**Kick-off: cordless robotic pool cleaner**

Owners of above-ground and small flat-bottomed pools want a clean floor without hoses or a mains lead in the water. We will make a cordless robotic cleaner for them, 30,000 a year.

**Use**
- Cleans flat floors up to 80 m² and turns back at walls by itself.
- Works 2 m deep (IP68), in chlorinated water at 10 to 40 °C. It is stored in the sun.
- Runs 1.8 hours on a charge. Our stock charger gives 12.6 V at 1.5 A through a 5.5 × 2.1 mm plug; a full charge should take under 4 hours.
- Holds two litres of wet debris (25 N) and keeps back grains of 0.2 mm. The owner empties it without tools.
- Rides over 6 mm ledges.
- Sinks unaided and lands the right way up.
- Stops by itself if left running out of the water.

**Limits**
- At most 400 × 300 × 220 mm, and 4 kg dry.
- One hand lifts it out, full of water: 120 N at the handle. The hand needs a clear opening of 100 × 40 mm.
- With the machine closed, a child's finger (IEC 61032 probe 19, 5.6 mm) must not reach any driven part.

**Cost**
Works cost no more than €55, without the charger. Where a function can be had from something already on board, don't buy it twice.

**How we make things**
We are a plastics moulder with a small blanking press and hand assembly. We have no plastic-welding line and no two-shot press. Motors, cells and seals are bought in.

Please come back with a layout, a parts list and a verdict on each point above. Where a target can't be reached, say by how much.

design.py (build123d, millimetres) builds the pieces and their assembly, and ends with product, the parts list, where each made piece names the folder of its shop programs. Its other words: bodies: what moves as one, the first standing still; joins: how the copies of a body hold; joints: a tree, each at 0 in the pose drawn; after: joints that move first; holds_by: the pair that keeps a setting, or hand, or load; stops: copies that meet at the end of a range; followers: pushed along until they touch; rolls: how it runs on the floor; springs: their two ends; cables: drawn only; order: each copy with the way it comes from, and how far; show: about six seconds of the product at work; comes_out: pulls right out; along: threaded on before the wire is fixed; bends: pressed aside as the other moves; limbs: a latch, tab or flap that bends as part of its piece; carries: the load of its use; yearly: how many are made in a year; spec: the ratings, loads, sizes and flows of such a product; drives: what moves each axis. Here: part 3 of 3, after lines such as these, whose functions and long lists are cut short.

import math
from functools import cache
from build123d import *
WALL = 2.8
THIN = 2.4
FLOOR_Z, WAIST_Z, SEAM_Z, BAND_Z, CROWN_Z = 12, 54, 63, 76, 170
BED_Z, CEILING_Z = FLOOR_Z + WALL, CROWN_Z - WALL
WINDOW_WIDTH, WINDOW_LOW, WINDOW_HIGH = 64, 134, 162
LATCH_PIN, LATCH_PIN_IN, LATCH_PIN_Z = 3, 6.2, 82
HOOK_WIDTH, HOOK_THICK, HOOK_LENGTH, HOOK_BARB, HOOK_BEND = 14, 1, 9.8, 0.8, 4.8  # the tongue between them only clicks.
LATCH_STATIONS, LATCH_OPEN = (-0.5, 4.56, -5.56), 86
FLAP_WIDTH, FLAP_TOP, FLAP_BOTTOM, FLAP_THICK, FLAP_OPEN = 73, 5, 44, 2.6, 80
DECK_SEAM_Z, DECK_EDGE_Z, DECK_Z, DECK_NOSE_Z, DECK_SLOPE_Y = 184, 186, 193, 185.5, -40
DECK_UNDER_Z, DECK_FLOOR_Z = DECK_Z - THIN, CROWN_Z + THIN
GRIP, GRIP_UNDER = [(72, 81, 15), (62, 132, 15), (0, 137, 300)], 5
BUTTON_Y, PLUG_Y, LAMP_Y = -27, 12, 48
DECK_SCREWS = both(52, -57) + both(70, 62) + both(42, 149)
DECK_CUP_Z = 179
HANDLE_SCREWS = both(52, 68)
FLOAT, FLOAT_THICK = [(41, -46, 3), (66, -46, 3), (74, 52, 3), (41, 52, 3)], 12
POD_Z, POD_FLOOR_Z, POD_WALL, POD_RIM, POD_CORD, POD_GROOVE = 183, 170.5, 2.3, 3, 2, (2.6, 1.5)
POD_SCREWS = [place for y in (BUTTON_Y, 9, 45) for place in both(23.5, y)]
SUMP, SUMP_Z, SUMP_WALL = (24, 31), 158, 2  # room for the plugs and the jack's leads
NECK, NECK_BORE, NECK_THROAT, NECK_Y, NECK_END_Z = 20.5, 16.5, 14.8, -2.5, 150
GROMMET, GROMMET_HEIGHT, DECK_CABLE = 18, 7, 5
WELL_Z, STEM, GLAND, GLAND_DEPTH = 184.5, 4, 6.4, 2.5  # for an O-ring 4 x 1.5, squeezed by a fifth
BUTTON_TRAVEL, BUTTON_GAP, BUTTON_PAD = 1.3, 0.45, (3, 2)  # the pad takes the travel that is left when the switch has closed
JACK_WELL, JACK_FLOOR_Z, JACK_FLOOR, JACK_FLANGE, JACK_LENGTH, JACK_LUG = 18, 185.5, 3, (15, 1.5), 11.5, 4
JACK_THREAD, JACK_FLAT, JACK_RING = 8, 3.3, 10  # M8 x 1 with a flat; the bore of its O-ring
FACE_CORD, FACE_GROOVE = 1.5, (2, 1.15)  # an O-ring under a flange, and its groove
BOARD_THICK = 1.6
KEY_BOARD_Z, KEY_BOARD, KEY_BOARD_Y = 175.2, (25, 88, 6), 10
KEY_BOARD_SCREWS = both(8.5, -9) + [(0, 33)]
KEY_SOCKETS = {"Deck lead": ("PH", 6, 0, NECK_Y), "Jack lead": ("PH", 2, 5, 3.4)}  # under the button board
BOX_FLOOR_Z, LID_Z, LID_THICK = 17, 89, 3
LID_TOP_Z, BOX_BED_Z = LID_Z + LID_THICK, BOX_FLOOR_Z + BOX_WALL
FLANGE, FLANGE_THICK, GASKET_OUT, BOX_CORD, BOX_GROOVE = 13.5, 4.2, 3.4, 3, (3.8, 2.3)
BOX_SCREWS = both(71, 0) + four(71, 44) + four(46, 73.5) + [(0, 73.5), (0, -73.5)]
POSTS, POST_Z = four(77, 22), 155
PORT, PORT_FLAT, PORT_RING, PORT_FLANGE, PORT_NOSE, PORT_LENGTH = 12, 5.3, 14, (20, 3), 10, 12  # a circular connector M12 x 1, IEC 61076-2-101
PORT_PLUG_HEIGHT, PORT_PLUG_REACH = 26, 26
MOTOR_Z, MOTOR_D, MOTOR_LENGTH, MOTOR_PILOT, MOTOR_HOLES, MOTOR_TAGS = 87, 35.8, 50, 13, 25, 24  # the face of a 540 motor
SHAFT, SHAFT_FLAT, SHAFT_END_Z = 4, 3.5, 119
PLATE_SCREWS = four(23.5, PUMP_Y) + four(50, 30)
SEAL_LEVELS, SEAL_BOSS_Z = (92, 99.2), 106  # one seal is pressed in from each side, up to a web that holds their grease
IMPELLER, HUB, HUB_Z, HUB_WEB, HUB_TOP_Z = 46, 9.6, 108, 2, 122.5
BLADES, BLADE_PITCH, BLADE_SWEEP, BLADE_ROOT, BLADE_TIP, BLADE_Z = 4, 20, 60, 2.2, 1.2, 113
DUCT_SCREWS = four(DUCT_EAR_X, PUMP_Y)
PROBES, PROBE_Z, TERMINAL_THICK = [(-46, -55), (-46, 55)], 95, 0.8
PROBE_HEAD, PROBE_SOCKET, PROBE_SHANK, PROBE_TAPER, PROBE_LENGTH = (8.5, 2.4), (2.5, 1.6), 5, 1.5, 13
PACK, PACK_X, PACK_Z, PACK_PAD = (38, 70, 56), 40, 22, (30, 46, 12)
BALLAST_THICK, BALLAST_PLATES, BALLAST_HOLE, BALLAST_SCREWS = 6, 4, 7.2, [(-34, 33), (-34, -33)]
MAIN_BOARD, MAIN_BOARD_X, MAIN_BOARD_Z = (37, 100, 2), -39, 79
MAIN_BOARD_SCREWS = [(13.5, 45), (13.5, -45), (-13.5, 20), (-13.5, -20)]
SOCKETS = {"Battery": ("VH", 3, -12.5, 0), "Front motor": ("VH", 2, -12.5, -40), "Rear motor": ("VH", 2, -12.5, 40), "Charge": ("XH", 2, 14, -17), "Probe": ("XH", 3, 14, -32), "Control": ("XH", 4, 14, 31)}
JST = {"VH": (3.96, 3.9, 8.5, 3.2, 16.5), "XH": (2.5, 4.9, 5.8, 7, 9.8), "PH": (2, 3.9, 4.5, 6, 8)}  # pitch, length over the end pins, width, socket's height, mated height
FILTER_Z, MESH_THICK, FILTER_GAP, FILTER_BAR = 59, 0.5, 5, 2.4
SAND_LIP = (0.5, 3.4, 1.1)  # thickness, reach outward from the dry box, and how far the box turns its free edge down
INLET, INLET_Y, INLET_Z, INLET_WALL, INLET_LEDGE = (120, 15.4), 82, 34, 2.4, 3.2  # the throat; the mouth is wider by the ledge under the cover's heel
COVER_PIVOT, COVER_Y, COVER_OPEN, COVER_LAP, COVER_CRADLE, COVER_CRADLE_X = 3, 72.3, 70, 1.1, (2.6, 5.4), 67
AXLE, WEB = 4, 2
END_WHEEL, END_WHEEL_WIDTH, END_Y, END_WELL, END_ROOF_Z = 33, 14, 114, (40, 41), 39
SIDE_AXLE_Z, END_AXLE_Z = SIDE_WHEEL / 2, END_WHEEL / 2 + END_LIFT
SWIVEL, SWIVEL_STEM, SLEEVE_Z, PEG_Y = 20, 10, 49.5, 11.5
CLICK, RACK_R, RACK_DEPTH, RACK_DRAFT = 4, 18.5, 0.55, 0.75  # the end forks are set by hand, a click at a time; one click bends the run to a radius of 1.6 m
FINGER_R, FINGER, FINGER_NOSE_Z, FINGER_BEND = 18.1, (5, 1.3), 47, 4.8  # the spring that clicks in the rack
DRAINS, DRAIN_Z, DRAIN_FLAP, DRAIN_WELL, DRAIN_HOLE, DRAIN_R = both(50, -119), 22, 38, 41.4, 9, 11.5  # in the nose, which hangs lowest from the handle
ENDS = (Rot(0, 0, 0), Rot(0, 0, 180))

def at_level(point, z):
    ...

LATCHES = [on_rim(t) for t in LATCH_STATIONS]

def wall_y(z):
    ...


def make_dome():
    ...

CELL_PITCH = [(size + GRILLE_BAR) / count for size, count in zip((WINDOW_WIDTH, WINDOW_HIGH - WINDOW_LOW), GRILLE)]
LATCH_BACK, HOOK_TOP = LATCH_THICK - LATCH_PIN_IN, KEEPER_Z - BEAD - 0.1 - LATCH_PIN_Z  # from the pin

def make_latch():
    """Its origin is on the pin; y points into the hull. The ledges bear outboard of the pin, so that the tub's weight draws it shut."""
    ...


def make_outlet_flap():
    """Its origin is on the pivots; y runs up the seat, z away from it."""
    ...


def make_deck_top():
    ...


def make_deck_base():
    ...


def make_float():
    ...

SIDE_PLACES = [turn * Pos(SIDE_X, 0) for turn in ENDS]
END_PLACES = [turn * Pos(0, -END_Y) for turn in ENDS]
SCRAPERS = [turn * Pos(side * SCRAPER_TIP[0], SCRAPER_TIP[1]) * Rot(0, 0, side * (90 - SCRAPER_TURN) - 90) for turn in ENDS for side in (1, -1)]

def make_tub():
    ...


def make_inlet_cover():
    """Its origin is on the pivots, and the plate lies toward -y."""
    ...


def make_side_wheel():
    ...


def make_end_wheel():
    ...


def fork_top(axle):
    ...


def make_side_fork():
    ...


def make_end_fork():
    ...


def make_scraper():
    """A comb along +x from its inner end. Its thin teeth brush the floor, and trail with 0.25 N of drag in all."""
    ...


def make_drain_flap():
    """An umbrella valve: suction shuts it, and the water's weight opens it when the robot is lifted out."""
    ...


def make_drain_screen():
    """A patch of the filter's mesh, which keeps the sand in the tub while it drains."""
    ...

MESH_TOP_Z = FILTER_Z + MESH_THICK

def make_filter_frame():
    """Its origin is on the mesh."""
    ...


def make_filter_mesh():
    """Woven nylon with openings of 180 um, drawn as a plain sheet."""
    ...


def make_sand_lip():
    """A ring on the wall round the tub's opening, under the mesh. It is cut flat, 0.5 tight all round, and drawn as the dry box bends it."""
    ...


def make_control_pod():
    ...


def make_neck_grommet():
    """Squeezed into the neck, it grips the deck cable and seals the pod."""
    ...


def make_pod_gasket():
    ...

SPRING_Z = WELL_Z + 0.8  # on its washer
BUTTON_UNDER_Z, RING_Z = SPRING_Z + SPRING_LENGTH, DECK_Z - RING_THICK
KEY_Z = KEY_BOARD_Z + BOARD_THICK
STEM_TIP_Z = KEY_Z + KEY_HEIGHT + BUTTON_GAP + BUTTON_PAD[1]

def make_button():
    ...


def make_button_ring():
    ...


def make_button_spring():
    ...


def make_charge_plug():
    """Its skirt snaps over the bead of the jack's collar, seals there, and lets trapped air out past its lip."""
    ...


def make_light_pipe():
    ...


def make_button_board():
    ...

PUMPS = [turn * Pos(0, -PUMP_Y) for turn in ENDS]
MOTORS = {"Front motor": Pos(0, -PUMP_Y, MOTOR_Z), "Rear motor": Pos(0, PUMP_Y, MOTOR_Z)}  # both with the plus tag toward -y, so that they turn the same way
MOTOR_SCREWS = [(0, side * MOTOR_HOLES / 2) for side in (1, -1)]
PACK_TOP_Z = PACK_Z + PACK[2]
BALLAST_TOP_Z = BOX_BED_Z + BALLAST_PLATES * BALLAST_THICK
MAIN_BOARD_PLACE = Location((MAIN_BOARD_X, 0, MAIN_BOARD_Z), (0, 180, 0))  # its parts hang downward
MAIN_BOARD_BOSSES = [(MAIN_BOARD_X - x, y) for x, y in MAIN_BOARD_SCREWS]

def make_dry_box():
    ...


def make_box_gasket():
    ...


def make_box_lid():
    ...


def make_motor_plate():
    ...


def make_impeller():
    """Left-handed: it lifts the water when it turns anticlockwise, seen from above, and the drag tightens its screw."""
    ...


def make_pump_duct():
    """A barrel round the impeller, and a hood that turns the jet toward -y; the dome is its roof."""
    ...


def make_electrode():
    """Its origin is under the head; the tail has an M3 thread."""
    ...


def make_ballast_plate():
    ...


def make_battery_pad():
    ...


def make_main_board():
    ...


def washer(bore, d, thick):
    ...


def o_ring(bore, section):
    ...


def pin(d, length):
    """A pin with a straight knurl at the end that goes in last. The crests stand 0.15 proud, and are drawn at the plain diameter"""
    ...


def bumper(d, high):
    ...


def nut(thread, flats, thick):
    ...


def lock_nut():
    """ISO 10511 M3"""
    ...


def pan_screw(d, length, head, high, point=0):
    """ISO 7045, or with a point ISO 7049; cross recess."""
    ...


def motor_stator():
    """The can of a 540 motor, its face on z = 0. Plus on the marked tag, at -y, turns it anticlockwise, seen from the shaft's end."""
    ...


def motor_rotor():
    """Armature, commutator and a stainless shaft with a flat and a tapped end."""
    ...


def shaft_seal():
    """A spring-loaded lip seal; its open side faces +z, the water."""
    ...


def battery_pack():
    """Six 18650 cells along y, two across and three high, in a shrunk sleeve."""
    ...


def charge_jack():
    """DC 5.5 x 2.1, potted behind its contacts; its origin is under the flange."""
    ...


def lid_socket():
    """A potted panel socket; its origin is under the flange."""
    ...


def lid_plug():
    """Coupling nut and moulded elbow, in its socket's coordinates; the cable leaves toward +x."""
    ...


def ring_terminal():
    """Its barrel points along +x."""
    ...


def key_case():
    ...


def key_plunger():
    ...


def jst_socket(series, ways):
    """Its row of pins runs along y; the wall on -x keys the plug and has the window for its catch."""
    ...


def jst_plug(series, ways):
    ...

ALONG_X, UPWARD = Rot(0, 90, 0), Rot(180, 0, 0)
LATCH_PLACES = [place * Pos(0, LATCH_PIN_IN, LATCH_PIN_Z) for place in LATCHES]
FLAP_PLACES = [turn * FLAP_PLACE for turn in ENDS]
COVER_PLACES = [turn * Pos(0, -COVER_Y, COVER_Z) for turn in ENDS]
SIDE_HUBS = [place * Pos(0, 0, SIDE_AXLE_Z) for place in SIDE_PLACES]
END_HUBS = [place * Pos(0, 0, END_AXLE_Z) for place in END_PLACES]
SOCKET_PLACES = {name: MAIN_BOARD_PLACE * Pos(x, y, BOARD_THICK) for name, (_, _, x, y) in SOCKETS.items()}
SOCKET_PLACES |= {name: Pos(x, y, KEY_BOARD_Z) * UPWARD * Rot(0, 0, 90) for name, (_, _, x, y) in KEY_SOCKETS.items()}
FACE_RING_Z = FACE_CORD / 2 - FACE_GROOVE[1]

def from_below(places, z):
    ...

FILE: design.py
if __name__ == "__main__":
    latch, flap, cover, scraper, drain, foam = make_latch(), make_outlet_flap(), make_inlet_cover(), make_scraper(), make_drain_flap(), make_float()
    side_fork, side_wheel, end_fork, end_wheel = make_side_fork(), make_side_wheel(), make_end_fork(), make_end_wheel()
    duct, impeller, plate, electrode, ballast = make_pump_duct(), make_impeller(), make_motor_plate(), make_electrode(), make_ballast_plate()
    stator, rotor, seal, terminal, stem_ring, screen = motor_stator(), motor_rotor(), shaft_seal(), ring_terminal(), o_ring(STEM, 1.5), make_drain_screen()
    long_screw, short_screw = pan_screw(2.9, 13, 5.5, 2.4, 2.3), pan_screw(2.9, 9.5, 5.5, 2.4, 2.3)
    assembly = Compound(children=[
        Location() * make_tub(),  # Tub-1
        *[place * side_fork for place in SIDE_PLACES],  # Side fork
        *[hub * ALONG_X * side_wheel for hub in SIDE_HUBS],  # Side wheel
        *[hub * ALONG_X * Pos(0, 0, -12) * pin(AXLE, 24) for hub in SIDE_HUBS],  # Side axle
        *[place * end_fork for place in END_PLACES],  # End fork
        *[hub * ALONG_X * end_wheel for hub in END_HUBS],  # End wheel
        *[hub * ALONG_X * Pos(0, 0, -10) * pin(AXLE, 20) for hub in END_HUBS],  # End axle
        *[place * scraper for place in SCRAPERS],  # Scraper
        *[Pos(x, y, DRAIN_Z) * drain for x, y in DRAINS],  # Drain flap
        *[Pos(x, y, DRAIN_Z + WALL) * screen for x, y in DRAINS],  # Drain screen
        *[place * cover for place in COVER_PLACES],  # Inlet cover
        Pos(0, 0, FILTER_Z - SAND_LIP[0]) * make_sand_lip(),  # Sand lip-1
        Pos(0, 0, MESH_TOP_Z) * make_filter_frame(),  # Filter frame-1
        Pos(0, 0, MESH_TOP_Z) * make_filter_mesh(),  # Filter mesh-1
        Location() * make_dome(),  # Dome-1
        *[place * latch for place in LATCH_PLACES],  # Latch
        *[place * ALONG_X * Pos(0, 0, -17.5) * pin(LATCH_PIN, 35) for place in LATCH_PLACES],  # Latch pin
        *[place * flap for place in FLAP_PLACES],  # Outlet flap
        Location() * make_deck_base(),  # Deck base-1
        Location() * make_deck_top(),  # Deck top-1
        *[Pos(0, 0, DECK_FLOOR_Z + FLOAT_THICK / 2) * Rot(0, side, 0) * foam for side in (0, 180)],  # Float
        *[place * long_screw for place in from_below(DECK_SCREWS, DECK_CUP_Z - THIN)],  # Deck screw
        *[place * long_screw for place in from_below(HANDLE_SCREWS, CEILING_Z)],  # Handle screw
        Pos(0, BUTTON_Y) * make_button(),  # Button-1
        Pos(0, BUTTON_Y, STEM_TIP_Z) * bumper(*BUTTON_PAD),  # Button pad-1
        Pos(0, BUTTON_Y) * make_button_ring(),  # Button ring-1
        Pos(0, BUTTON_Y, SPRING_Z) * make_button_spring(),  # Button spring-1
        Pos(0, BUTTON_Y, WELL_Z) * washer(4.3, 9, 0.8),  # Button washer-1
        Pos(0, BUTTON_Y, WELL_Z - GLAND_DEPTH + 0.75) * stem_ring,  # Button O-ring-1
        Pos(0, PLUG_Y) * make_charge_plug(),  # Charge plug-1
        Pos(0, PLUG_Y, JACK_FLOOR_Z) * charge_jack(),  # Charge jack-1
        Pos(0, PLUG_Y, JACK_FLOOR_Z + FACE_RING_Z) * o_ring(JACK_RING, FACE_CORD),  # Jack seal-1
        Pos(0, PLUG_Y, JACK_FLOOR_Z - JACK_FLOOR - 4) * nut(JACK_THREAD, 13, 4),  # Jack nut-1
        Pos(0, LAMP_Y) * make_light_pipe(),  # Light pipe-1
        Pos(0, 0, KEY_BOARD_Z) * make_button_board(),  # Button board-1
        Pos(0, BUTTON_Y, KEY_Z) * key_case(),  # Switch-1
        Pos(0, BUTTON_Y, KEY_Z) * key_plunger(),  # Switch plunger-1
        *[place * short_screw for place in from_below(KEY_BOARD_SCREWS, KEY_BOARD_Z)],  # Button board screw
        SOCKET_PLACES["Deck lead"] * jst_socket("PH", 6),  # Deck lead socket-1
        SOCKET_PLACES["Deck lead"] * jst_plug("PH", 6),  # Deck lead plug-1
        SOCKET_PLACES["Jack lead"] * jst_socket("PH", 2),  # Jack lead socket-1
        SOCKET_PLACES["Jack lead"] * jst_plug("PH", 2),  # Jack lead plug-1
        Location() * make_control_pod(),  # Control pod-1
        Pos(0, 0, POD_Z - POD_GROOVE[1] + POD_CORD / 2) * make_pod_gasket(),  # Pod gasket-1
        Pos(0, NECK_Y, SUMP_Z - GROMMET_HEIGHT) * make_neck_grommet(),  # Neck grommet-1
        *[place * short_screw for place in from_below(POD_SCREWS, POD_Z - POD_RIM)],  # Pod screw
        *[place * duct for place in PUMPS],  # Pump duct
        *[place * long_screw for place in from_below(DUCT_SCREWS, CEILING_Z - THIN)],  # Duct screw
        Location() * make_box_lid(),  # Box lid-1
        Pos(0, 0, LID_TOP_Z) * lid_socket(),  # Lid socket-1
        Pos(0, 0, LID_TOP_Z + FACE_RING_Z) * o_ring(PORT_RING, FACE_CORD),  # Lid socket O-ring-1
        Pos(0, 0, LID_Z - 6) * nut(PORT, 18, 6),  # Lid socket nut-1
        Pos(0, 0, LID_TOP_Z) * lid_plug(),  # Lid plug-1
        *[place * long_screw for place in from_below(POSTS, POST_Z - THIN)],  # Post screw
        *[place * Pos(0, 0, z) * seal for z in SEAL_LEVELS for place in PUMPS],  # Shaft seal
        *[place * stator for place in MOTORS.values()],  # Motor stator
        *[place * Pos(0, 0, MOTOR_Z) * rotor for place in PUMPS],  # Motor rotor
        *[turn * Pos(0, 0, MOTOR_Z) * plate for turn in ENDS],  # Motor plate
        *[place * Pos(x, y, LID_Z) * pan_screw(3, 6, 5.6, 2.4) for place in PUMPS for x, y in MOTOR_SCREWS],  # Motor screw, thread lock
        *[place * short_screw for place in from_below(PLATE_SCREWS, MOTOR_Z)],  # Plate screw
        *[place * impeller for place in PUMPS],  # Impeller
        *[place * Pos(0, 0, SHAFT_END_Z + HUB_WEB) * pan_screw(2, 8, 4, 1.6) for place in PUMPS],  # Impeller screw, thread lock
        *[Pos(x, y, PROBE_Z) * electrode for x, y in PROBES],  # Electrode
        *[Pos(x, y, PROBE_Z - GLAND_DEPTH + 0.75) * stem_ring for x, y in PROBES],  # Electrode O-ring
        *[Pos(x, y, LID_Z - TERMINAL_THICK) * terminal for x, y in PROBES],  # Ring terminal
        *[place * lock_nut() for place in from_below(PROBES, LID_Z - TERMINAL_THICK)],  # Electrode nut
        MAIN_BOARD_PLACE * make_main_board(),  # Main board-1
        *[place * short_screw for place in from_below(MAIN_BOARD_BOSSES, MAIN_BOARD_Z - BOARD_THICK)],  # Main board screw
        SOCKET_PLACES["Battery"] * jst_socket("VH", 3),  # Battery socket-1
        SOCKET_PLACES["Battery"] * jst_plug("VH", 3),  # Battery plug-1
        *[SOCKET_PLACES[name] * jst_socket("VH", 2) for name in ("Front motor", "Rear motor")],  # Motor socket
        *[SOCKET_PLACES[name] * jst_plug("VH", 2) for name in ("Front motor", "Rear motor")],  # Motor plug
        SOCKET_PLACES["Charge"] * jst_socket("XH", 2),  # Charge lead socket-1
        SOCKET_PLACES["Charge"] * jst_plug("XH", 2),  # Charge lead plug-1
        SOCKET_PLACES["Probe"] * jst_socket("XH", 3),  # Probe socket-1
        SOCKET_PLACES["Probe"] * jst_plug("XH", 3),  # Probe plug-1
        SOCKET_PLACES["Control"] * jst_socket("XH", 4),  # Control socket-1
        SOCKET_PLACES["Control"] * jst_plug("XH", 4),  # Control plug-1
        Location() * make_dry_box(),  # Dry box-1
        Pos(0, 0, LID_Z - BOX_GROOVE[1] + BOX_CORD / 2) * make_box_gasket(),  # Box gasket-1
        *[place * long_screw for place in from_below(BOX_SCREWS, LID_Z - FLANGE_THICK)],  # Box screw
        Pos(PACK_X, 0, PACK_Z) * battery_pack(),  # Battery pack-1
        Pos(PACK_X, 0, PACK_TOP_Z) * make_battery_pad(),  # Battery pad-1
        *[Pos(0, 0, BOX_BED_Z + k * BALLAST_THICK) * ballast for k in range(BALLAST_PLATES)],  # Ballast plate
        *[Pos(x, y, BALLAST_TOP_Z) * washer(3.2, 9, 0.8) for x, y in BALLAST_SCREWS],  # Ballast washer
        *[Pos(x, y, BALLAST_TOP_Z + 0.8) * short_screw for x, y in BALLAST_SCREWS],  # Ballast screw
    ])


# ---------------------------------------------------------------- product


BLACK, GREY, BLUE = "#1d2023 plastic", "#4a4f55 plastic", "#1c9cf0 plastic"
UP, DOWN, EAST, WEST, SOUTH = [0, 0, 1], [0, 0, -1], [1, 0, 0], [-1, 0, 0], [0, -1, 0]
BOTH_ENDS = ((1, "front", WEST), (2, "rear", EAST))  # copy, name, the axis about which its flap and cover open
BOTH_SIDES = ((1, "left"), (2, "right"))
MOTOR = "brushed DC motor, 540 can, 12 V 25 W 3600 rpm, ball bearings, 4 mm stainless shaft"
MOTOR_SCREW, IMPELLER_SCREW = "Motor screw, thread lock", "Impeller screw, thread lock"  # a dry nylon patch
SWITCH = "tactile switch TL3342, 12 V 50 mA"
PORT_KIND = "M12, 6 ways, 2 A, IP68"


def made(material, finish, *names):
    return {name: {"folder": name.lower().replace(" ", "_"), "material": material, "finish": finish} for name in names}


def bought(what, *names, **more):
    return {name: {"bought": what, **more} for name in names}


def connector(name, series, ways):
    looks = {"finish": "white plastic", "material": "PA6", "grams": round(0.3 * ways, 1)}
    return bought(f"JST {series} header, {ways} ways", f"{name} socket", **looks) | bought(f"JST {series} plug, {ways} ways", f"{name} plug", **looks)


def tapped(d, pitch, x, y, z0, z1, male=False):
    return {"male": male, "d": d, "pitch": pitch, "from": [x, y, z0], "to": [x, y, z1]}


def copies(name, count=1):
    return [f"{name}-{k + 1}" for k in range(count)]


def xyz(place):
    return [round(v, 3) for v in (place.position if isinstance(place, Location) else place)]


def hinge(name, on, at, axis, **more):
    return {"name": name, "type": "hinge", "on": on, "moves": name, "at": xyz(at), "axis": xyz(axis), **more}


def put(names, way=None, travel=0, **more):
    return {"put": [names] if isinstance(names, str) else names, **({"from": way, "travel": travel} if way else {}), **more}


def group(name, *steps):
    return {"group": name, "steps": list(steps)}


def lead(d, colour, *points):
    return {"d": d, "finish": f"{colour} plastic", "through": [["top", xyz(at), xyz(way)] for at, way in points]}


def way_in(socket, way, heading=UP):
    """Where wire number way enters a plug, from below."""
    series, ways = (SOCKETS | KEY_SOCKETS)[socket][:2]
    return (SOCKET_PLACES[socket] * Pos(0, (way - (ways - 1) / 2) * JST[series][0], JST[series][4])).position, heading


def motor_lead(socket, way, colour):
    _, y, z = (MOTORS[socket] * Pos(0, (way - 0.5) * MOTOR_TAGS, -MOTOR_LENGTH - 3.5)).position
    return lead(1.8, colour, ((-2.4, y, z), WEST), ((-12, y, z), WEST), ((-18.8, y, z + 6.8), UP), ((-18.8, y, BALLAST_TOP_Z), UP), way_in(socket, way))


def coil(r, hand, top, bottom, first=0, last=5):
    """Slack laid between the motors, from quarter turn first to last."""
    fall = (top - bottom) / (last - first)
    places = [Rot(0, 0, hand * 90 * k) * Pos(r, 0, top - (k - first) * fall) for k in range(first, last + 1)]
    return [(place.position, (place * Pos(0, hand * r * math.pi / 2, -fall)).position - place.position) for place in places]


def battery_lead(way, d, colour):
    """Long enough to be plugged while the lid is held over its box."""
    up = 2.4 * way
    return lead(d, colour, ((PACK_X - PACK[0] / 2, -12, 51 + up), WEST), *coil(16, -1, 50.6 + up, 45.4 + up, 1), way_in("Battery", way))


def jack_lead(way, colour):
    lug, (pin_at, _) = Vector(1.5 - 3 * way, PLUG_Y, JACK_FLOOR_Z - JACK_LENGTH - JACK_LUG), way_in("Jack lead", way)
    across = at_level(pin_at - lug, 0)
    return lead(1.3, colour, (lug, DOWN), (pin_at - across, DOWN), (pin_at - across / 2 - (0, 0, across.length / 2), across), (pin_at, UP))


def deck_cable():
    """It runs in the water. Its loop lets the shut power unit come 80 down from the dome, so that the impellers can be cleaned."""
    high, low = NECK_END_Z - 16, LID_TOP_Z + PORT_PLUG_HEIGHT
    loop = [((16, NECK_Y - 2, high), (1, -0.25, 0)), ((50, -28, high), EAST), ((66, -14, (high + low) / 2), (0, 28, low - high)), ((50, 0, low), WEST)]
    return lead(DECK_CABLE, "black", way_in("Deck lead", 2.5, DOWN), ((0, NECK_Y, NECK_END_Z), DOWN), *loop, ((PORT_PLUG_REACH, 0, low), WEST))


def from_port(x, y):
    return [((x, y, z), DOWN) for z in (LID_TOP_Z - PORT_LENGTH, 70)]


def charge_lead(way, colour):
    y = SOCKETS["Charge"][3] + (way - 0.5) * JST["XH"][0]
    return lead(1.4, colour, *from_port(0, 2 * way - 4), ((-9, 2.5 * way - 10, 60), (-1, -0.6, 0)), ((-45, y, 60), WEST), way_in("Charge", way))


def control_lead():
    return lead(3.2, "grey", *from_port(0, 2), ((-10.5, 8, 58), (-1, 0.55, 0)), ((-44, 26.5, 57), (-1, 0.5, 0)), way_in("Control", 1.5))


def probe_lead(probe, way, *between):
    x, y = PROBES[probe]
    return lead(1.2, "yellow", ((x + 10.5, y, LID_Z - 1.4), EAST), ((x + 15.5, y, LID_Z - 7), DOWN), ((x + 15.5, y, 72), DOWN), *between, way_in("Probe", way))


LATCH_AXES = [(place * Pos(-1, 0)).position - place.position for place in LATCH_PLACES]
HOOK_ROOT = Vector(0, LATCH_BACK + 0.05, HOOK_TOP - HOOK_THICK / 2)
FINGER_ROOT = Vector(0, FINGER[1] / 2 - FINGER_R, fork_top(END_AXLE_Z) + 0.05)

UNLATCHED = {f"latch {k + 1}": LATCH_OPEN for k in range(len(LATCHES))}
HOOKS, FINGERS, TOP_LIFT = [f"hook {k + 1}" for k in range(len(LATCHES))], [f"{end} finger" for _, end, _ in BOTH_ENDS], 80
LEADS = ["Battery", "Charge lead", "Probe", "Control"]
CONNECTORS = [(f"{name} socket-1", f"{name} plug-1") for name in LEADS] + [(f"Motor socket-{k}", f"Motor plug-{k}") for k in (1, 2)]
KEY_CONNECTORS = [(f"{name} socket-1", f"{name} plug-1") for name in KEY_SOCKETS]
SCREWS = {
    "Deck screw": DECK_SCREWS, "Handle screw": HANDLE_SCREWS, "Duct screw": DUCT_SCREWS, "Post screw": POSTS, "Box screw": BOX_SCREWS,
    "Pod screw": POD_SCREWS, "Button board screw": KEY_BOARD_SCREWS, "Main board screw": MAIN_BOARD_SCREWS, "Plate screw": PLATE_SCREWS, "Ballast screw": BALLAST_SCREWS,
}


def screws(name):
    return copies(name, len(SCREWS[name]))


ORDER = [
    put("Tub-1"),
    *[group(f"{kind} wheel unit {k}", put(f"{kind} fork-{k}"), put(f"{kind} wheel-{k}", DOWN, 35), put(f"{kind} axle-{k}", EAST, 30)) for kind in ("Side", "End") for k in (1, 2)],
    put([f"@{kind} wheel unit {k}" for kind in ("Side", "End") for k in (1, 2)], DOWN, 55),
    put(copies("Scraper", len(SCRAPERS)) + copies("Drain flap", len(DRAINS)), DOWN, 25),
    put(copies("Drain screen", len(DRAINS)) + copies("Inlet cover", 2), UP, 55),
    put("Sand lip-1", UP, 20),
    group("filter", put("Filter mesh-1"), put("Filter frame-1", UP, 5)),
    put("@filter", UP, 20),
    group("key board", put("Button board-1"), put(["Switch-1", "Switch plunger-1"], UP, 5), put([socket for socket, _ in KEY_CONNECTORS], DOWN, 8)),
    group("pod", put("Control pod-1"), put("Pod gasket-1", UP, 10)),
    group("button", put("Button-1"), put("Button pad-1", DOWN, 5)),
    group("deck floor", put("Deck base-1"), put(copies("Float", 2), UP, 16)),
    group(
        "deck",
        put("Deck top-1"),
        put("Light pipe-1", DOWN, 20),
        put(["Button O-ring-1", "Jack seal-1"], UP, 14),
        put(["Button washer-1", "Charge jack-1"], UP, 26),
        put("Jack nut-1", DOWN, 14),
        put("Button spring-1", UP, 12),
        put("@button", UP, 18),
        put(["Button ring-1", "Charge plug-1"], UP, 8),
        put("@key board", DOWN, 12),
        put(screws("Button board screw"), DOWN, 14),
        put([plug for _, plug in KEY_CONNECTORS], DOWN, 10),  # the deck cable comes made up, its grommet on it, and its plug passes the pod's neck
        put("@pod", DOWN, 20),
        put(screws("Pod screw"), DOWN, 45),
        put("Neck grommet-1", DOWN, 12),
        put("@deck floor", DOWN, 40),
        put(screws("Deck screw"), DOWN, 45),
    ),
    *[group(f"{end} motor", put([f"Motor stator-{k}", f"Motor rotor-{k}"]), put(f"Motor plate-{k}", UP, 40), put(copies(MOTOR_SCREW, 4)[2 * k - 2:2 * k], UP, 45)) for k, end, _ in BOTH_ENDS],
    group("controller", put("Main board-1"), put([socket for socket, _ in CONNECTORS], DOWN, 8)),
    group(
        "box",
        put("Dry box-1"),
        *[put(name, UP, 75) for name in copies("Ballast plate", BALLAST_PLATES)],
        put(copies("Ballast washer", 2), UP, 62),
        put(screws("Ballast screw"), UP, 70),
        put(["Battery pack-1", "Box gasket-1"], UP, 75),
        put("Battery pad-1", UP, 18),
    ),
    group(
        "power unit",
        put("Box lid-1"),
        put(copies("Shaft seal", 4)[2:], UP, 60),
        put(copies("Shaft seal", 2), DOWN, 20),
        put(copies("Electrode O-ring", 2) + ["Lid socket O-ring-1"], UP, 75),
        put(copies("Electrode", 2) + ["Lid socket-1"], UP, 85),
        put(copies("Ring terminal", 2), DOWN, 20),
        put(copies("Electrode nut", 2) + ["Lid socket nut-1"], DOWN, 20),
        put(["@front motor", "@rear motor"], DOWN, 46),
        put(screws("Plate screw"), DOWN, 70),
        put(copies("Impeller", 2), UP, 60),
        put(copies(IMPELLER_SCREW, 2), UP, 60),
        put("@controller", DOWN, 55),
        put(screws("Main board screw"), DOWN, 60),
        put([plug for _, plug in CONNECTORS], DOWN, 50),
        put("@box", DOWN, 70),
        put(screws("Box screw"), DOWN, 85),  # shut, the unit is tested for leaks by itself
        put("Lid plug-1", UP, 65),  # on the deck cable, which hangs through the dome
    ),
    group(
        "top",
        put("Dome-1"),
        put("@deck", UP, 26),
        put(screws("Handle screw"), DOWN, 120),
        put(copies("Pump duct", 2), DOWN, 110),
        put(screws("Duct screw"), DOWN, 120),
        put("@power unit", DOWN, 105),
        put(screws("Post screw"), DOWN, 150),
        *[put(f"Outlet flap-{k}", path=[[0, axis[0] * 0.7, -5], [0, axis[0] * 24, 0], [0, 0, 75]]) for k, _, axis in BOTH_ENDS],
    ),
    put("@top", UP, 75),
    *[group(f"latch unit {k + 1}", put(f"Latch-{k + 1}"), put(f"Latch pin-{k + 1}", xyz(-axis), 40)) for k, axis in enumerate(LATCH_AXES)],
    *[put(f"@latch unit {k + 1}", UP, 125, turn={"at": xyz(LATCH_PLACES[k]), "axis": xyz(axis), "angle": 45}) for k, axis in enumerate(LATCH_AXES)],
]

product = {
    "name": "Cordless robotic pool cleaner",
    "yearly": 30000,
    "pieces": {
        **made("ASA", BLACK, "Dome", "Tub", "Deck base", "Deck top"),
        **made("ASA", BLUE, "Outlet flap"),
        **made("ASA", "#33373c plastic", "Button"),
        **made("ASA", "#8d969e plastic", "Button ring"),
        **made("ABS", BLACK, "Pump duct"),
        **made("PC-ABS", GREY, "Dry box", "Box lid", "Control pod"),
        **made("acetal (POM)", BLACK, "Latch", "Side fork", "End fork", "Side wheel", "End wheel", "Inlet cover"),
        **made("PP", GREY, "Filter frame"),
        **made("PP-GF30", BLUE, "Impeller"),
        **made("PC", "clear", "Light pipe"),
        **made("fabric", "white fabric", "Filter mesh", "Drain screen"),
        **made("foam", "dark grey foam", "Float", "Battery pad"),  # closed-cell and self-adhesive
        **made("rubber EPDM", "black rubber", "Scraper", "Sand lip"),
        **made("silicone", BLUE, "Charge plug"),
        **made("silicone", "grey rubber", "Drain flap", "Box gasket", "Pod gasket", "Neck grommet"),
        **made("aluminium 5052-H32", "aluminium", "Motor plate"),
        **made("stainless steel 316", "stainless steel", "Button spring"),
        **made("mild steel S235", "zinc steel", "Ballast plate"),
        **made("FR4", "green plastic", "Main board", "Button board"),  # the main board is lacquered, against water from a worn seal
        "Electrode": {"folder": "electrode", "material": "stainless steel 316", "finish": "stainless steel", "threads": [tapped(3, 0.5, 0, 0, -PROBE_SHANK - 0.5, -PROBE_LENGTH, True)]},
        **bought(MOTOR, "Motor stator", finish="zinc steel", material="steel", grams=115, threads=[tapped(3, 0.5, x, y, 0, -5.5) for x, y in MOTOR_SCREWS]),
        **bought(MOTOR, "Motor rotor", finish="stainless steel", material="stainless steel", grams=60, threads=[tapped(2, 0.4, 0, 0, SHAFT_END_Z - MOTOR_Z, SHAFT_END_Z - MOTOR_Z - 8)]),
        **bought("Li-ion battery pack 3S2P 18650, 11.1 V 4000 mAh, with protection board and thermistor, terminals and board sealed in silicone, cell vents free", "Battery pack", finish="#2456b0 plastic", grams=290),
        **bought("rotary shaft seal 4x12x6, FKM, stainless spring", "Shaft seal", finish="brown rubber", material="rubber FKM", grams=0.9),
        **bought("sealed DC jack 5.5 x 2.1, 3 A, IP68, M8x1, on two leads", "Charge jack", finish="nickel", material="brass", grams=7, threads=[tapped(JACK_THREAD, 1, 0, 0, -1, 3 - JACK_LENGTH, True)]),
        **bought(
            f"circular panel socket {PORT_KIND}, on leads", "Lid socket", finish="black plastic", material="PA6-GF30", grams=8,
            threads=[tapped(PORT, 1, 0, 0, -1, -PORT_LENGTH, True), tapped(PORT, 1, 0, 0, PORT_FLANGE[1] + 1, PORT_FLANGE[1] + PORT_NOSE, True)],
        ),
        **bought(f"circular angled plug {PORT_KIND}, moulded on its cable", "Lid plug", finish="black plastic", material="PA6-GF30", grams=16, threads=[tapped(PORT, 1, 0, 0, PORT_FLANGE[1] + 2, PORT_FLANGE[1] + PORT_NOSE)]),
        **bought("ring terminal M3, tinned copper", "Ring terminal", finish="tin", material="copper", grams=0.4),
        **bought(SWITCH, "Switch", finish="stainless steel", grams=0.05),
        **bought(SWITCH, "Switch plunger", finish="brass", grams=0.02),
        **connector("Battery", "VH", 3), **connector("Motor", "VH", 2), **connector("Charge lead", "XH", 2), **connector("Probe", "XH", 3), **connector("Control", "XH", 4),
        **connector("Deck lead", "PH", 6), **connector("Jack lead", "PH", 2),
        **bought("FOOT 3x2", "Button pad"),
        **bought("ORING 4x1.5", "Button O-ring", material="silicone"),  # 50 Shore A and greased: 2 N of friction against the spring's 5
        **bought("ORING 4x1.5", "Electrode O-ring", material="rubber EPDM"),
        **bought("ORING 10x1.5", "Jack seal", material="rubber EPDM"),
        **bought("ORING 14x1.5", "Lid socket O-ring", material="rubber EPDM"),
        **{
            name: {"bought": size, "material": "stainless steel 316", "finish": "stainless steel"}
            for size, names in {
                "TAPPING 2.9x13": list(SCREWS)[:5], "TAPPING 2.9x9.5": list(SCREWS)[5:], "ISO7045 M3x6": [MOTOR_SCREW], "ISO7045 M2x8": [IMPELLER_SCREW],
                "ISO10511 M3": ["Electrode nut"], "ISO4035 M8x1": ["Jack nut"], "ISO4035 M12x1": ["Lid socket nut"], "ISO7089 M4": ["Button washer"], "large washer 3.2x9x0.8, ISO 7093": ["Ballast washer"],
                "knurled pin 3x35": ["Latch pin"], "knurled pin 4x24": ["Side axle"], "knurled pin 4x20": ["End axle"],
            }.items()
            for name in names
        },
    },
    "bodies": {
        "tub": ["Tub-1"],
        "top": [
            *[f"{name}-1" for name in (
                "Dome", "Deck base", "Deck top", "Button ring", "Button spring", "Button washer", "Button O-ring", "Charge jack", "Jack seal", "Jack nut", "Light pipe", "Button board", "Switch",
                "Control pod", "Pod gasket", "Neck grommet", "Box lid", "Lid socket", "Lid socket O-ring", "Lid socket nut", "Lid plug", "Main board", "Dry box", "Box gasket", "Battery pack", "Battery pad",
            )],
            *[copy for name in ("Float", "Pump duct", "Motor stator", "Motor plate", "Electrode", "Electrode O-ring", "Ring terminal", "Electrode nut", "Ballast washer") for copy in copies(name, 2)],
            *copies("Shaft seal", 4), *copies(MOTOR_SCREW, 4), *copies("Ballast plate", BALLAST_PLATES),
            *[copy for name in SCREWS for copy in screws(name)],
            *[copy for pair in CONNECTORS + KEY_CONNECTORS for copy in pair],
        ],
        "button": ["Button-1", "Button pad-1"],
        "plug": ["Charge plug-1"],
        "switch": ["Switch plunger-1"],
        **{f"{end} impeller": [f"Motor rotor-{k}", f"Impeller-{k}", f"{IMPELLER_SCREW}-{k}"] for k, end, _ in BOTH_ENDS},
        **{f"{end} flap": [f"Outlet flap-{k}"] for k, end, _ in BOTH_ENDS},
        **{f"{end} inlet": [f"Inlet cover-{k}"] for k, end, _ in BOTH_ENDS},
        **{f"{end} swivel": [f"End fork-{k}", f"End axle-{k}"] for k, end, _ in BOTH_ENDS},
        **{f"{end} wheel": [f"End wheel-{k}"] for k, end, _ in BOTH_ENDS},
        **{f"{side} wheel": [f"Side wheel-{k}"] for k, side in BOTH_SIDES},
        **{f"latch {k}": [f"Latch-{k}", f"Latch pin-{k}"] for k in (1, 2, 3)},
    },
    "joins": [
        *[[f"{kind} axle-{k}", f"{kind} fork-{k}", "press"] for kind in ("Side", "End") for k in (1, 2)],
        *[[copy, "Tub-1", "snap"] for name, count in (("Side fork", 2), ("End fork", 2), ("Inlet cover", 2), ("Scraper", 4), ("Drain flap", 2)) for copy in copies(name, count)],  # the rubber pieces' studs are pulled through
        *[[f"Latch pin-{k}", f"Latch-{k}", "press"] for k in (1, 2, 3)],
        *[[copy, "Dome-1", "snap"] for copy in copies("Latch pin", 3)],
        *[[copy, "Deck base-1", "snap"] for copy in copies("Outlet flap", 2)],
        *[[copy, "Deck base-1", "glue"] for copy in copies("Float", 2)],
        *[[copy, "Box lid-1", "press"] for copy in copies("Shaft seal", 4)],
        *[join for board, pairs in (("Main board-1", CONNECTORS), ("Button board-1", KEY_CONNECTORS)) for socket, plug in pairs for join in ([socket, board, "solder"], [plug, socket, "snap"])],
        ["Filter frame-1", "Filter mesh-1", "overmould"],
        ["Filter frame-1", "Tub-1", "rests"],
        ["Sand lip-1", "Tub-1", "glue"],
        *[[copy, "Tub-1", "glue"] for copy in copies("Drain screen", len(DRAINS))],
        ["Light pipe-1", "Deck top-1", "glue"],
        ["Button ring-1", "Deck top-1", "glue"],
        ["Button pad-1", "Button-1", "glue"],
        ["Neck grommet-1", "Control pod-1", "press"],
        ["Switch-1", "Button board-1", "solder"],
        ["Battery pad-1", "Battery pack-1", "glue"],
    ],
    "joints": [
        {"name": "top", "type": "slide", "on": "tub", "moves": "top", "at": [0, 0, SEAM_Z], "axis": UP, "range": [0, TOP_LIFT], "comes_out": True, "holds_by": "hand", "after": UNLATCHED},
        *[hinge(f"{end} impeller", "top", PUMPS[k - 1] * Pos(0, 0, BLADE_Z), UP) for k, end, _ in BOTH_ENDS],
        *[hinge(f"{end} flap", "top", FLAP_PLACES[k - 1], axis, range=[0, FLAP_OPEN], holds_by="load") for k, end, axis in BOTH_ENDS],
        *[hinge(f"{end} inlet", "tub", COVER_PLACES[k - 1], axis, range=[0, COVER_OPEN], holds_by="load") for k, end, axis in BOTH_ENDS],
        *[hinge(f"{end} swivel", "tub", END_PLACES[k - 1] * Pos(0, 0, END_ROOF_Z), UP, range=[-SWIVEL, SWIVEL], holds_by=[f"End fork-{k}", "Tub-1"], after={f"{end} finger": FINGER_BEND}) for k, end, _ in BOTH_ENDS],
        *[hinge(f"{end} wheel", f"{end} swivel", END_HUBS[k - 1], EAST) for k, end, _ in BOTH_ENDS],
        *[hinge(f"{side} wheel", "tub", SIDE_HUBS[k - 1], EAST) for k, side in BOTH_SIDES],
        *[hinge(f"latch {k + 1}", "top", LATCH_PLACES[k], axis, range=[0, LATCH_OPEN], holds_by=[f"Latch pin-{k + 1}", "Dome-1"], after={f"hook {k + 1}": HOOK_BEND}) for k, axis in enumerate(LATCH_AXES)],
        {"name": "button", "type": "slide", "on": "top", "moves": "button", "at": [0, BUTTON_Y, WELL_Z], "axis": DOWN, "range": [0, BUTTON_TRAVEL]},
        {"name": "plug", "type": "slide", "on": "top", "moves": "plug", "at": [0, PLUG_Y, DECK_Z], "axis": UP, "range": [0, 12], "comes_out": True, "holds_by": ["Charge plug-1", "Charge jack-1"]},
        {"name": "switch", "type": "slide", "on": "top", "moves": "switch", "at": [0, BUTTON_Y, KEY_Z], "axis": DOWN, "range": [0, 0.3]},
    ],
    "limbs": [
        *[
            {"name": hook, "of": f"Latch-{k + 1}", "box": [[-HOOK_WIDTH / 2 - 1, HOOK_ROOT.Y, HOOK_ROOT.Z - 2], [HOOK_WIDTH / 2 + 1, HOOK_LENGTH, HOOK_ROOT.Z + 2]], "at": xyz(place * Pos(HOOK_ROOT)), "axis": xyz(axis), "range": [0, HOOK_BEND]}
            for k, (hook, place, axis) in enumerate(zip(HOOKS, LATCH_PLACES, LATCH_AXES))
        ],
        *[
            {"name": finger, "of": f"End fork-{k}", "box": [[-FINGER[0], FINGER_ROOT.Y - 3, FINGER_ROOT.Z], [FINGER[0], FINGER_ROOT.Y + 2, FILTER_Z]], "at": xyz(place * Pos(FINGER_ROOT)), "axis": axis, "range": [0, FINGER_BEND]}
            for finger, place, (k, _, axis) in zip(FINGERS, END_PLACES, BOTH_ENDS)
        ],
    ],
    # On the pack's 11.1 V a pump runs at 3550 rpm and 0.033 N m: 100 L/min at 3.5 kPa, and 2 N of thrust.
    # Its motor loses 9 W, which plates and lid pass to the water at 0.5 W/K: the cans stay within 30 K of the pool.
    "drives": [{"joint": f"{end} impeller", "by": [f"Motor stator-{k}", f"Motor rotor-{k}"], "rated": 0.042, "peak": 0.12, "speed": 21000} for k, end, _ in BOTH_ENDS],
    "stops": [
        *[{"joint": f"{end} flap", "at": at, "between": [f"Outlet flap-{k}", "Dome-1"]} for k, end, _ in BOTH_ENDS for at in (0, FLAP_OPEN)],
        *[{"joint": f"{end} inlet", "at": at, "between": [f"Inlet cover-{k}", "Tub-1"]} for k, end, _ in BOTH_ENDS for at in (0, COVER_OPEN)],
        *[{"joint": f"{end} swivel", "at": at, "between": [f"End fork-{k}", "Tub-1"]} for k, end, _ in BOTH_ENDS for at in (-SWIVEL, SWIVEL)],
        *[{"joint": f"latch {k}", "at": LATCH_OPEN, "between": [f"Latch-{k}", "Dome-1"]} for k in (1, 2, 3)],
        {"joint": "button", "at": 0, "between": ["Button-1", "Button ring-1"]},
        {"joint": "button", "at": BUTTON_TRAVEL, "between": ["Button-1", "Deck top-1"]},
    ],
    "followers": [{"joint": "switch", "between": ["Switch plunger-1", "Button pad-1"], "toward": -1}],
    "bends": [["Button pad-1", "Switch plunger-1"], ["Sand lip-1", "Dry box-1"]],
    "springs": [{"copy": "Button spring-1", "from": ["top", [0, BUTTON_Y, SPRING_Z]], "to": ["button", [0, BUTTON_Y, BUTTON_UNDER_Z]]}],
    "rolls": {"along": SOUTH, "wheels": [[f"{end} wheel", f"End wheel-{k}"] for k, end, _ in BOTH_ENDS] + [[f"{side} wheel", f"Side wheel-{k}"] for k, side in BOTH_SIDES]},
    # Rails. Battery: 11.1 V from the protected pack through the battery lead and F1 (7.5 A); 1.9 A running, 6 A at a stall.
    #   Motors: from the battery rail through the main switch Q3, which U2 arms and the button opens directly.
    #   Charge: 1.5 A from a 12.6 V lithium charger, through the jack, its leads, the deck cable, the charge leads, F4 and the switch Q6, Q7.
    #     U2 shuts that switch only between 0 and 45 C in the pack and on a charger under 13 V, and holds the motors off meanwhile.
    #   Logic: 3.3 V 30 mA from U1, fed by pack or charger, for the controller U2, the accelerometer U3 that feels the walls, the beeper and the lamp.
    #   Sensors: 3.3 V 1 mA from a pin of U2, for the amplifiers, the thermistor and the electrodes; off while U2 sleeps, when the pack gives 0.05 mA.
    # Front and rear motor: Q1 and Q2, one at a time, each with a slow 3 A fuse (F2, F3); the motor leads.
    #   Their shunts (R1, R2) are read at the pads by the amplifiers U4 and U5: 0.4 V per A.
    # Water electrodes, pack thermistor, supply and charger voltage, motor current: analogue inputs of U2; the probe and battery leads.
    # Button, and the red and green lamp: the deck cable, the lid's socket and the control lead.
    "cables": [
        battery_lead(0, 1.8, "red"), battery_lead(1, 1.2, "white"), battery_lead(2, 1.8, "black"),
        *[motor_lead(socket, way, colour) for socket in ("Front motor", "Rear motor") for way, colour in enumerate(("red", "black"))],
        *[wire(way, colour) for wire in (jack_lead, charge_lead) for way, colour in enumerate(("red", "black"))],
        probe_lead(0, 0, ((-42, -46, 60), (-1, 1, 0))),
        probe_lead(1, 2, ((-42, 40, 63), SOUTH), ((-44, -16, 63), SOUTH)),
        control_lead(), deck_cable(),
    ],
    "order": ORDER,
    "show": [
        {"move": dict.fromkeys(FINGERS, FINGER_BEND), "seconds": 0.1},
        {"move": {"front swivel": SWIVEL, "rear swivel": -SWIVEL}, "seconds": 0.3},
        {"move": {"front swivel": 0, "rear swivel": -CLICK}, "seconds": 0.3},
        {"move": {"button": BUTTON_TRAVEL, **dict.fromkeys(FINGERS, 0)}, "seconds": 0.2},
        {"move": {"button": 0}, "light": True, "seconds": 0.2},
        {"move": {"front impeller": 720, "front flap": FLAP_OPEN, "front inlet": COVER_OPEN, "rear inlet": COVER_OPEN}, "seconds": 0.5},
        {"move": {"front impeller": 4320, "roll": -260}, "seconds": 1.4, "steady": True},
        {"move": {"front flap": 0, "rear impeller": 720, "rear flap": FLAP_OPEN}, "seconds": 0.5},
        {"move": {"rear impeller": 4320, "roll": 0}, "seconds": 1.4, "steady": True},
        {"move": {"rear flap": 0, "front inlet": 0, "rear inlet": 0}, "seconds": 0.3},
        {"move": dict.fromkeys(HOOKS, HOOK_BEND), "seconds": 0.1},
        {"move": UNLATCHED, "seconds": 0.4},
        {"move": {"top": TOP_LIFT}, "seconds": 0.6},
        {"move": {"top": 0}, "seconds": 0.5},
        {"move": dict.fromkeys(UNLATCHED, 0), "seconds": 0.3},
        {"move": dict.fromkeys(HOOKS, 0), "seconds": 0.1},
    ],
    "carries": [{"on": ["Tub-1"], "newtons": 25}],  # two litres of wet debris
    "spec": {
        "grams": 3500,
        "volts": 11.1, "watts": 22, "run_hours": 1.8, "ip": 68, "depth_m": 2,
        "loads": [
            {"on": "Deck base-1", "newtons": 120, "way": UP, "at": [0, GRIP[2][1] + 18, CROWN_Z]},  # lifted out full of water
            {"in": "Dry box-1", "bar": 0.2},  # 2 m of water, which presses from outside
        ],
        "flows": [
            {"of": "water", "bar": 0.05, "in": [0, axis[0] * INLET_Y, FLOOR_Z + 5], "out": [CELL_PITCH[0] / 2, -axis[0] * wall_y(WINDOW_LOW + 7), WINDOW_LOW + 7], "open": {f"{end} flap": FLAP_OPEN, "front inlet": COVER_OPEN, "rear inlet": COVER_OPEN}}
            for _, end, axis in BOTH_ENDS
        ],
    },
}
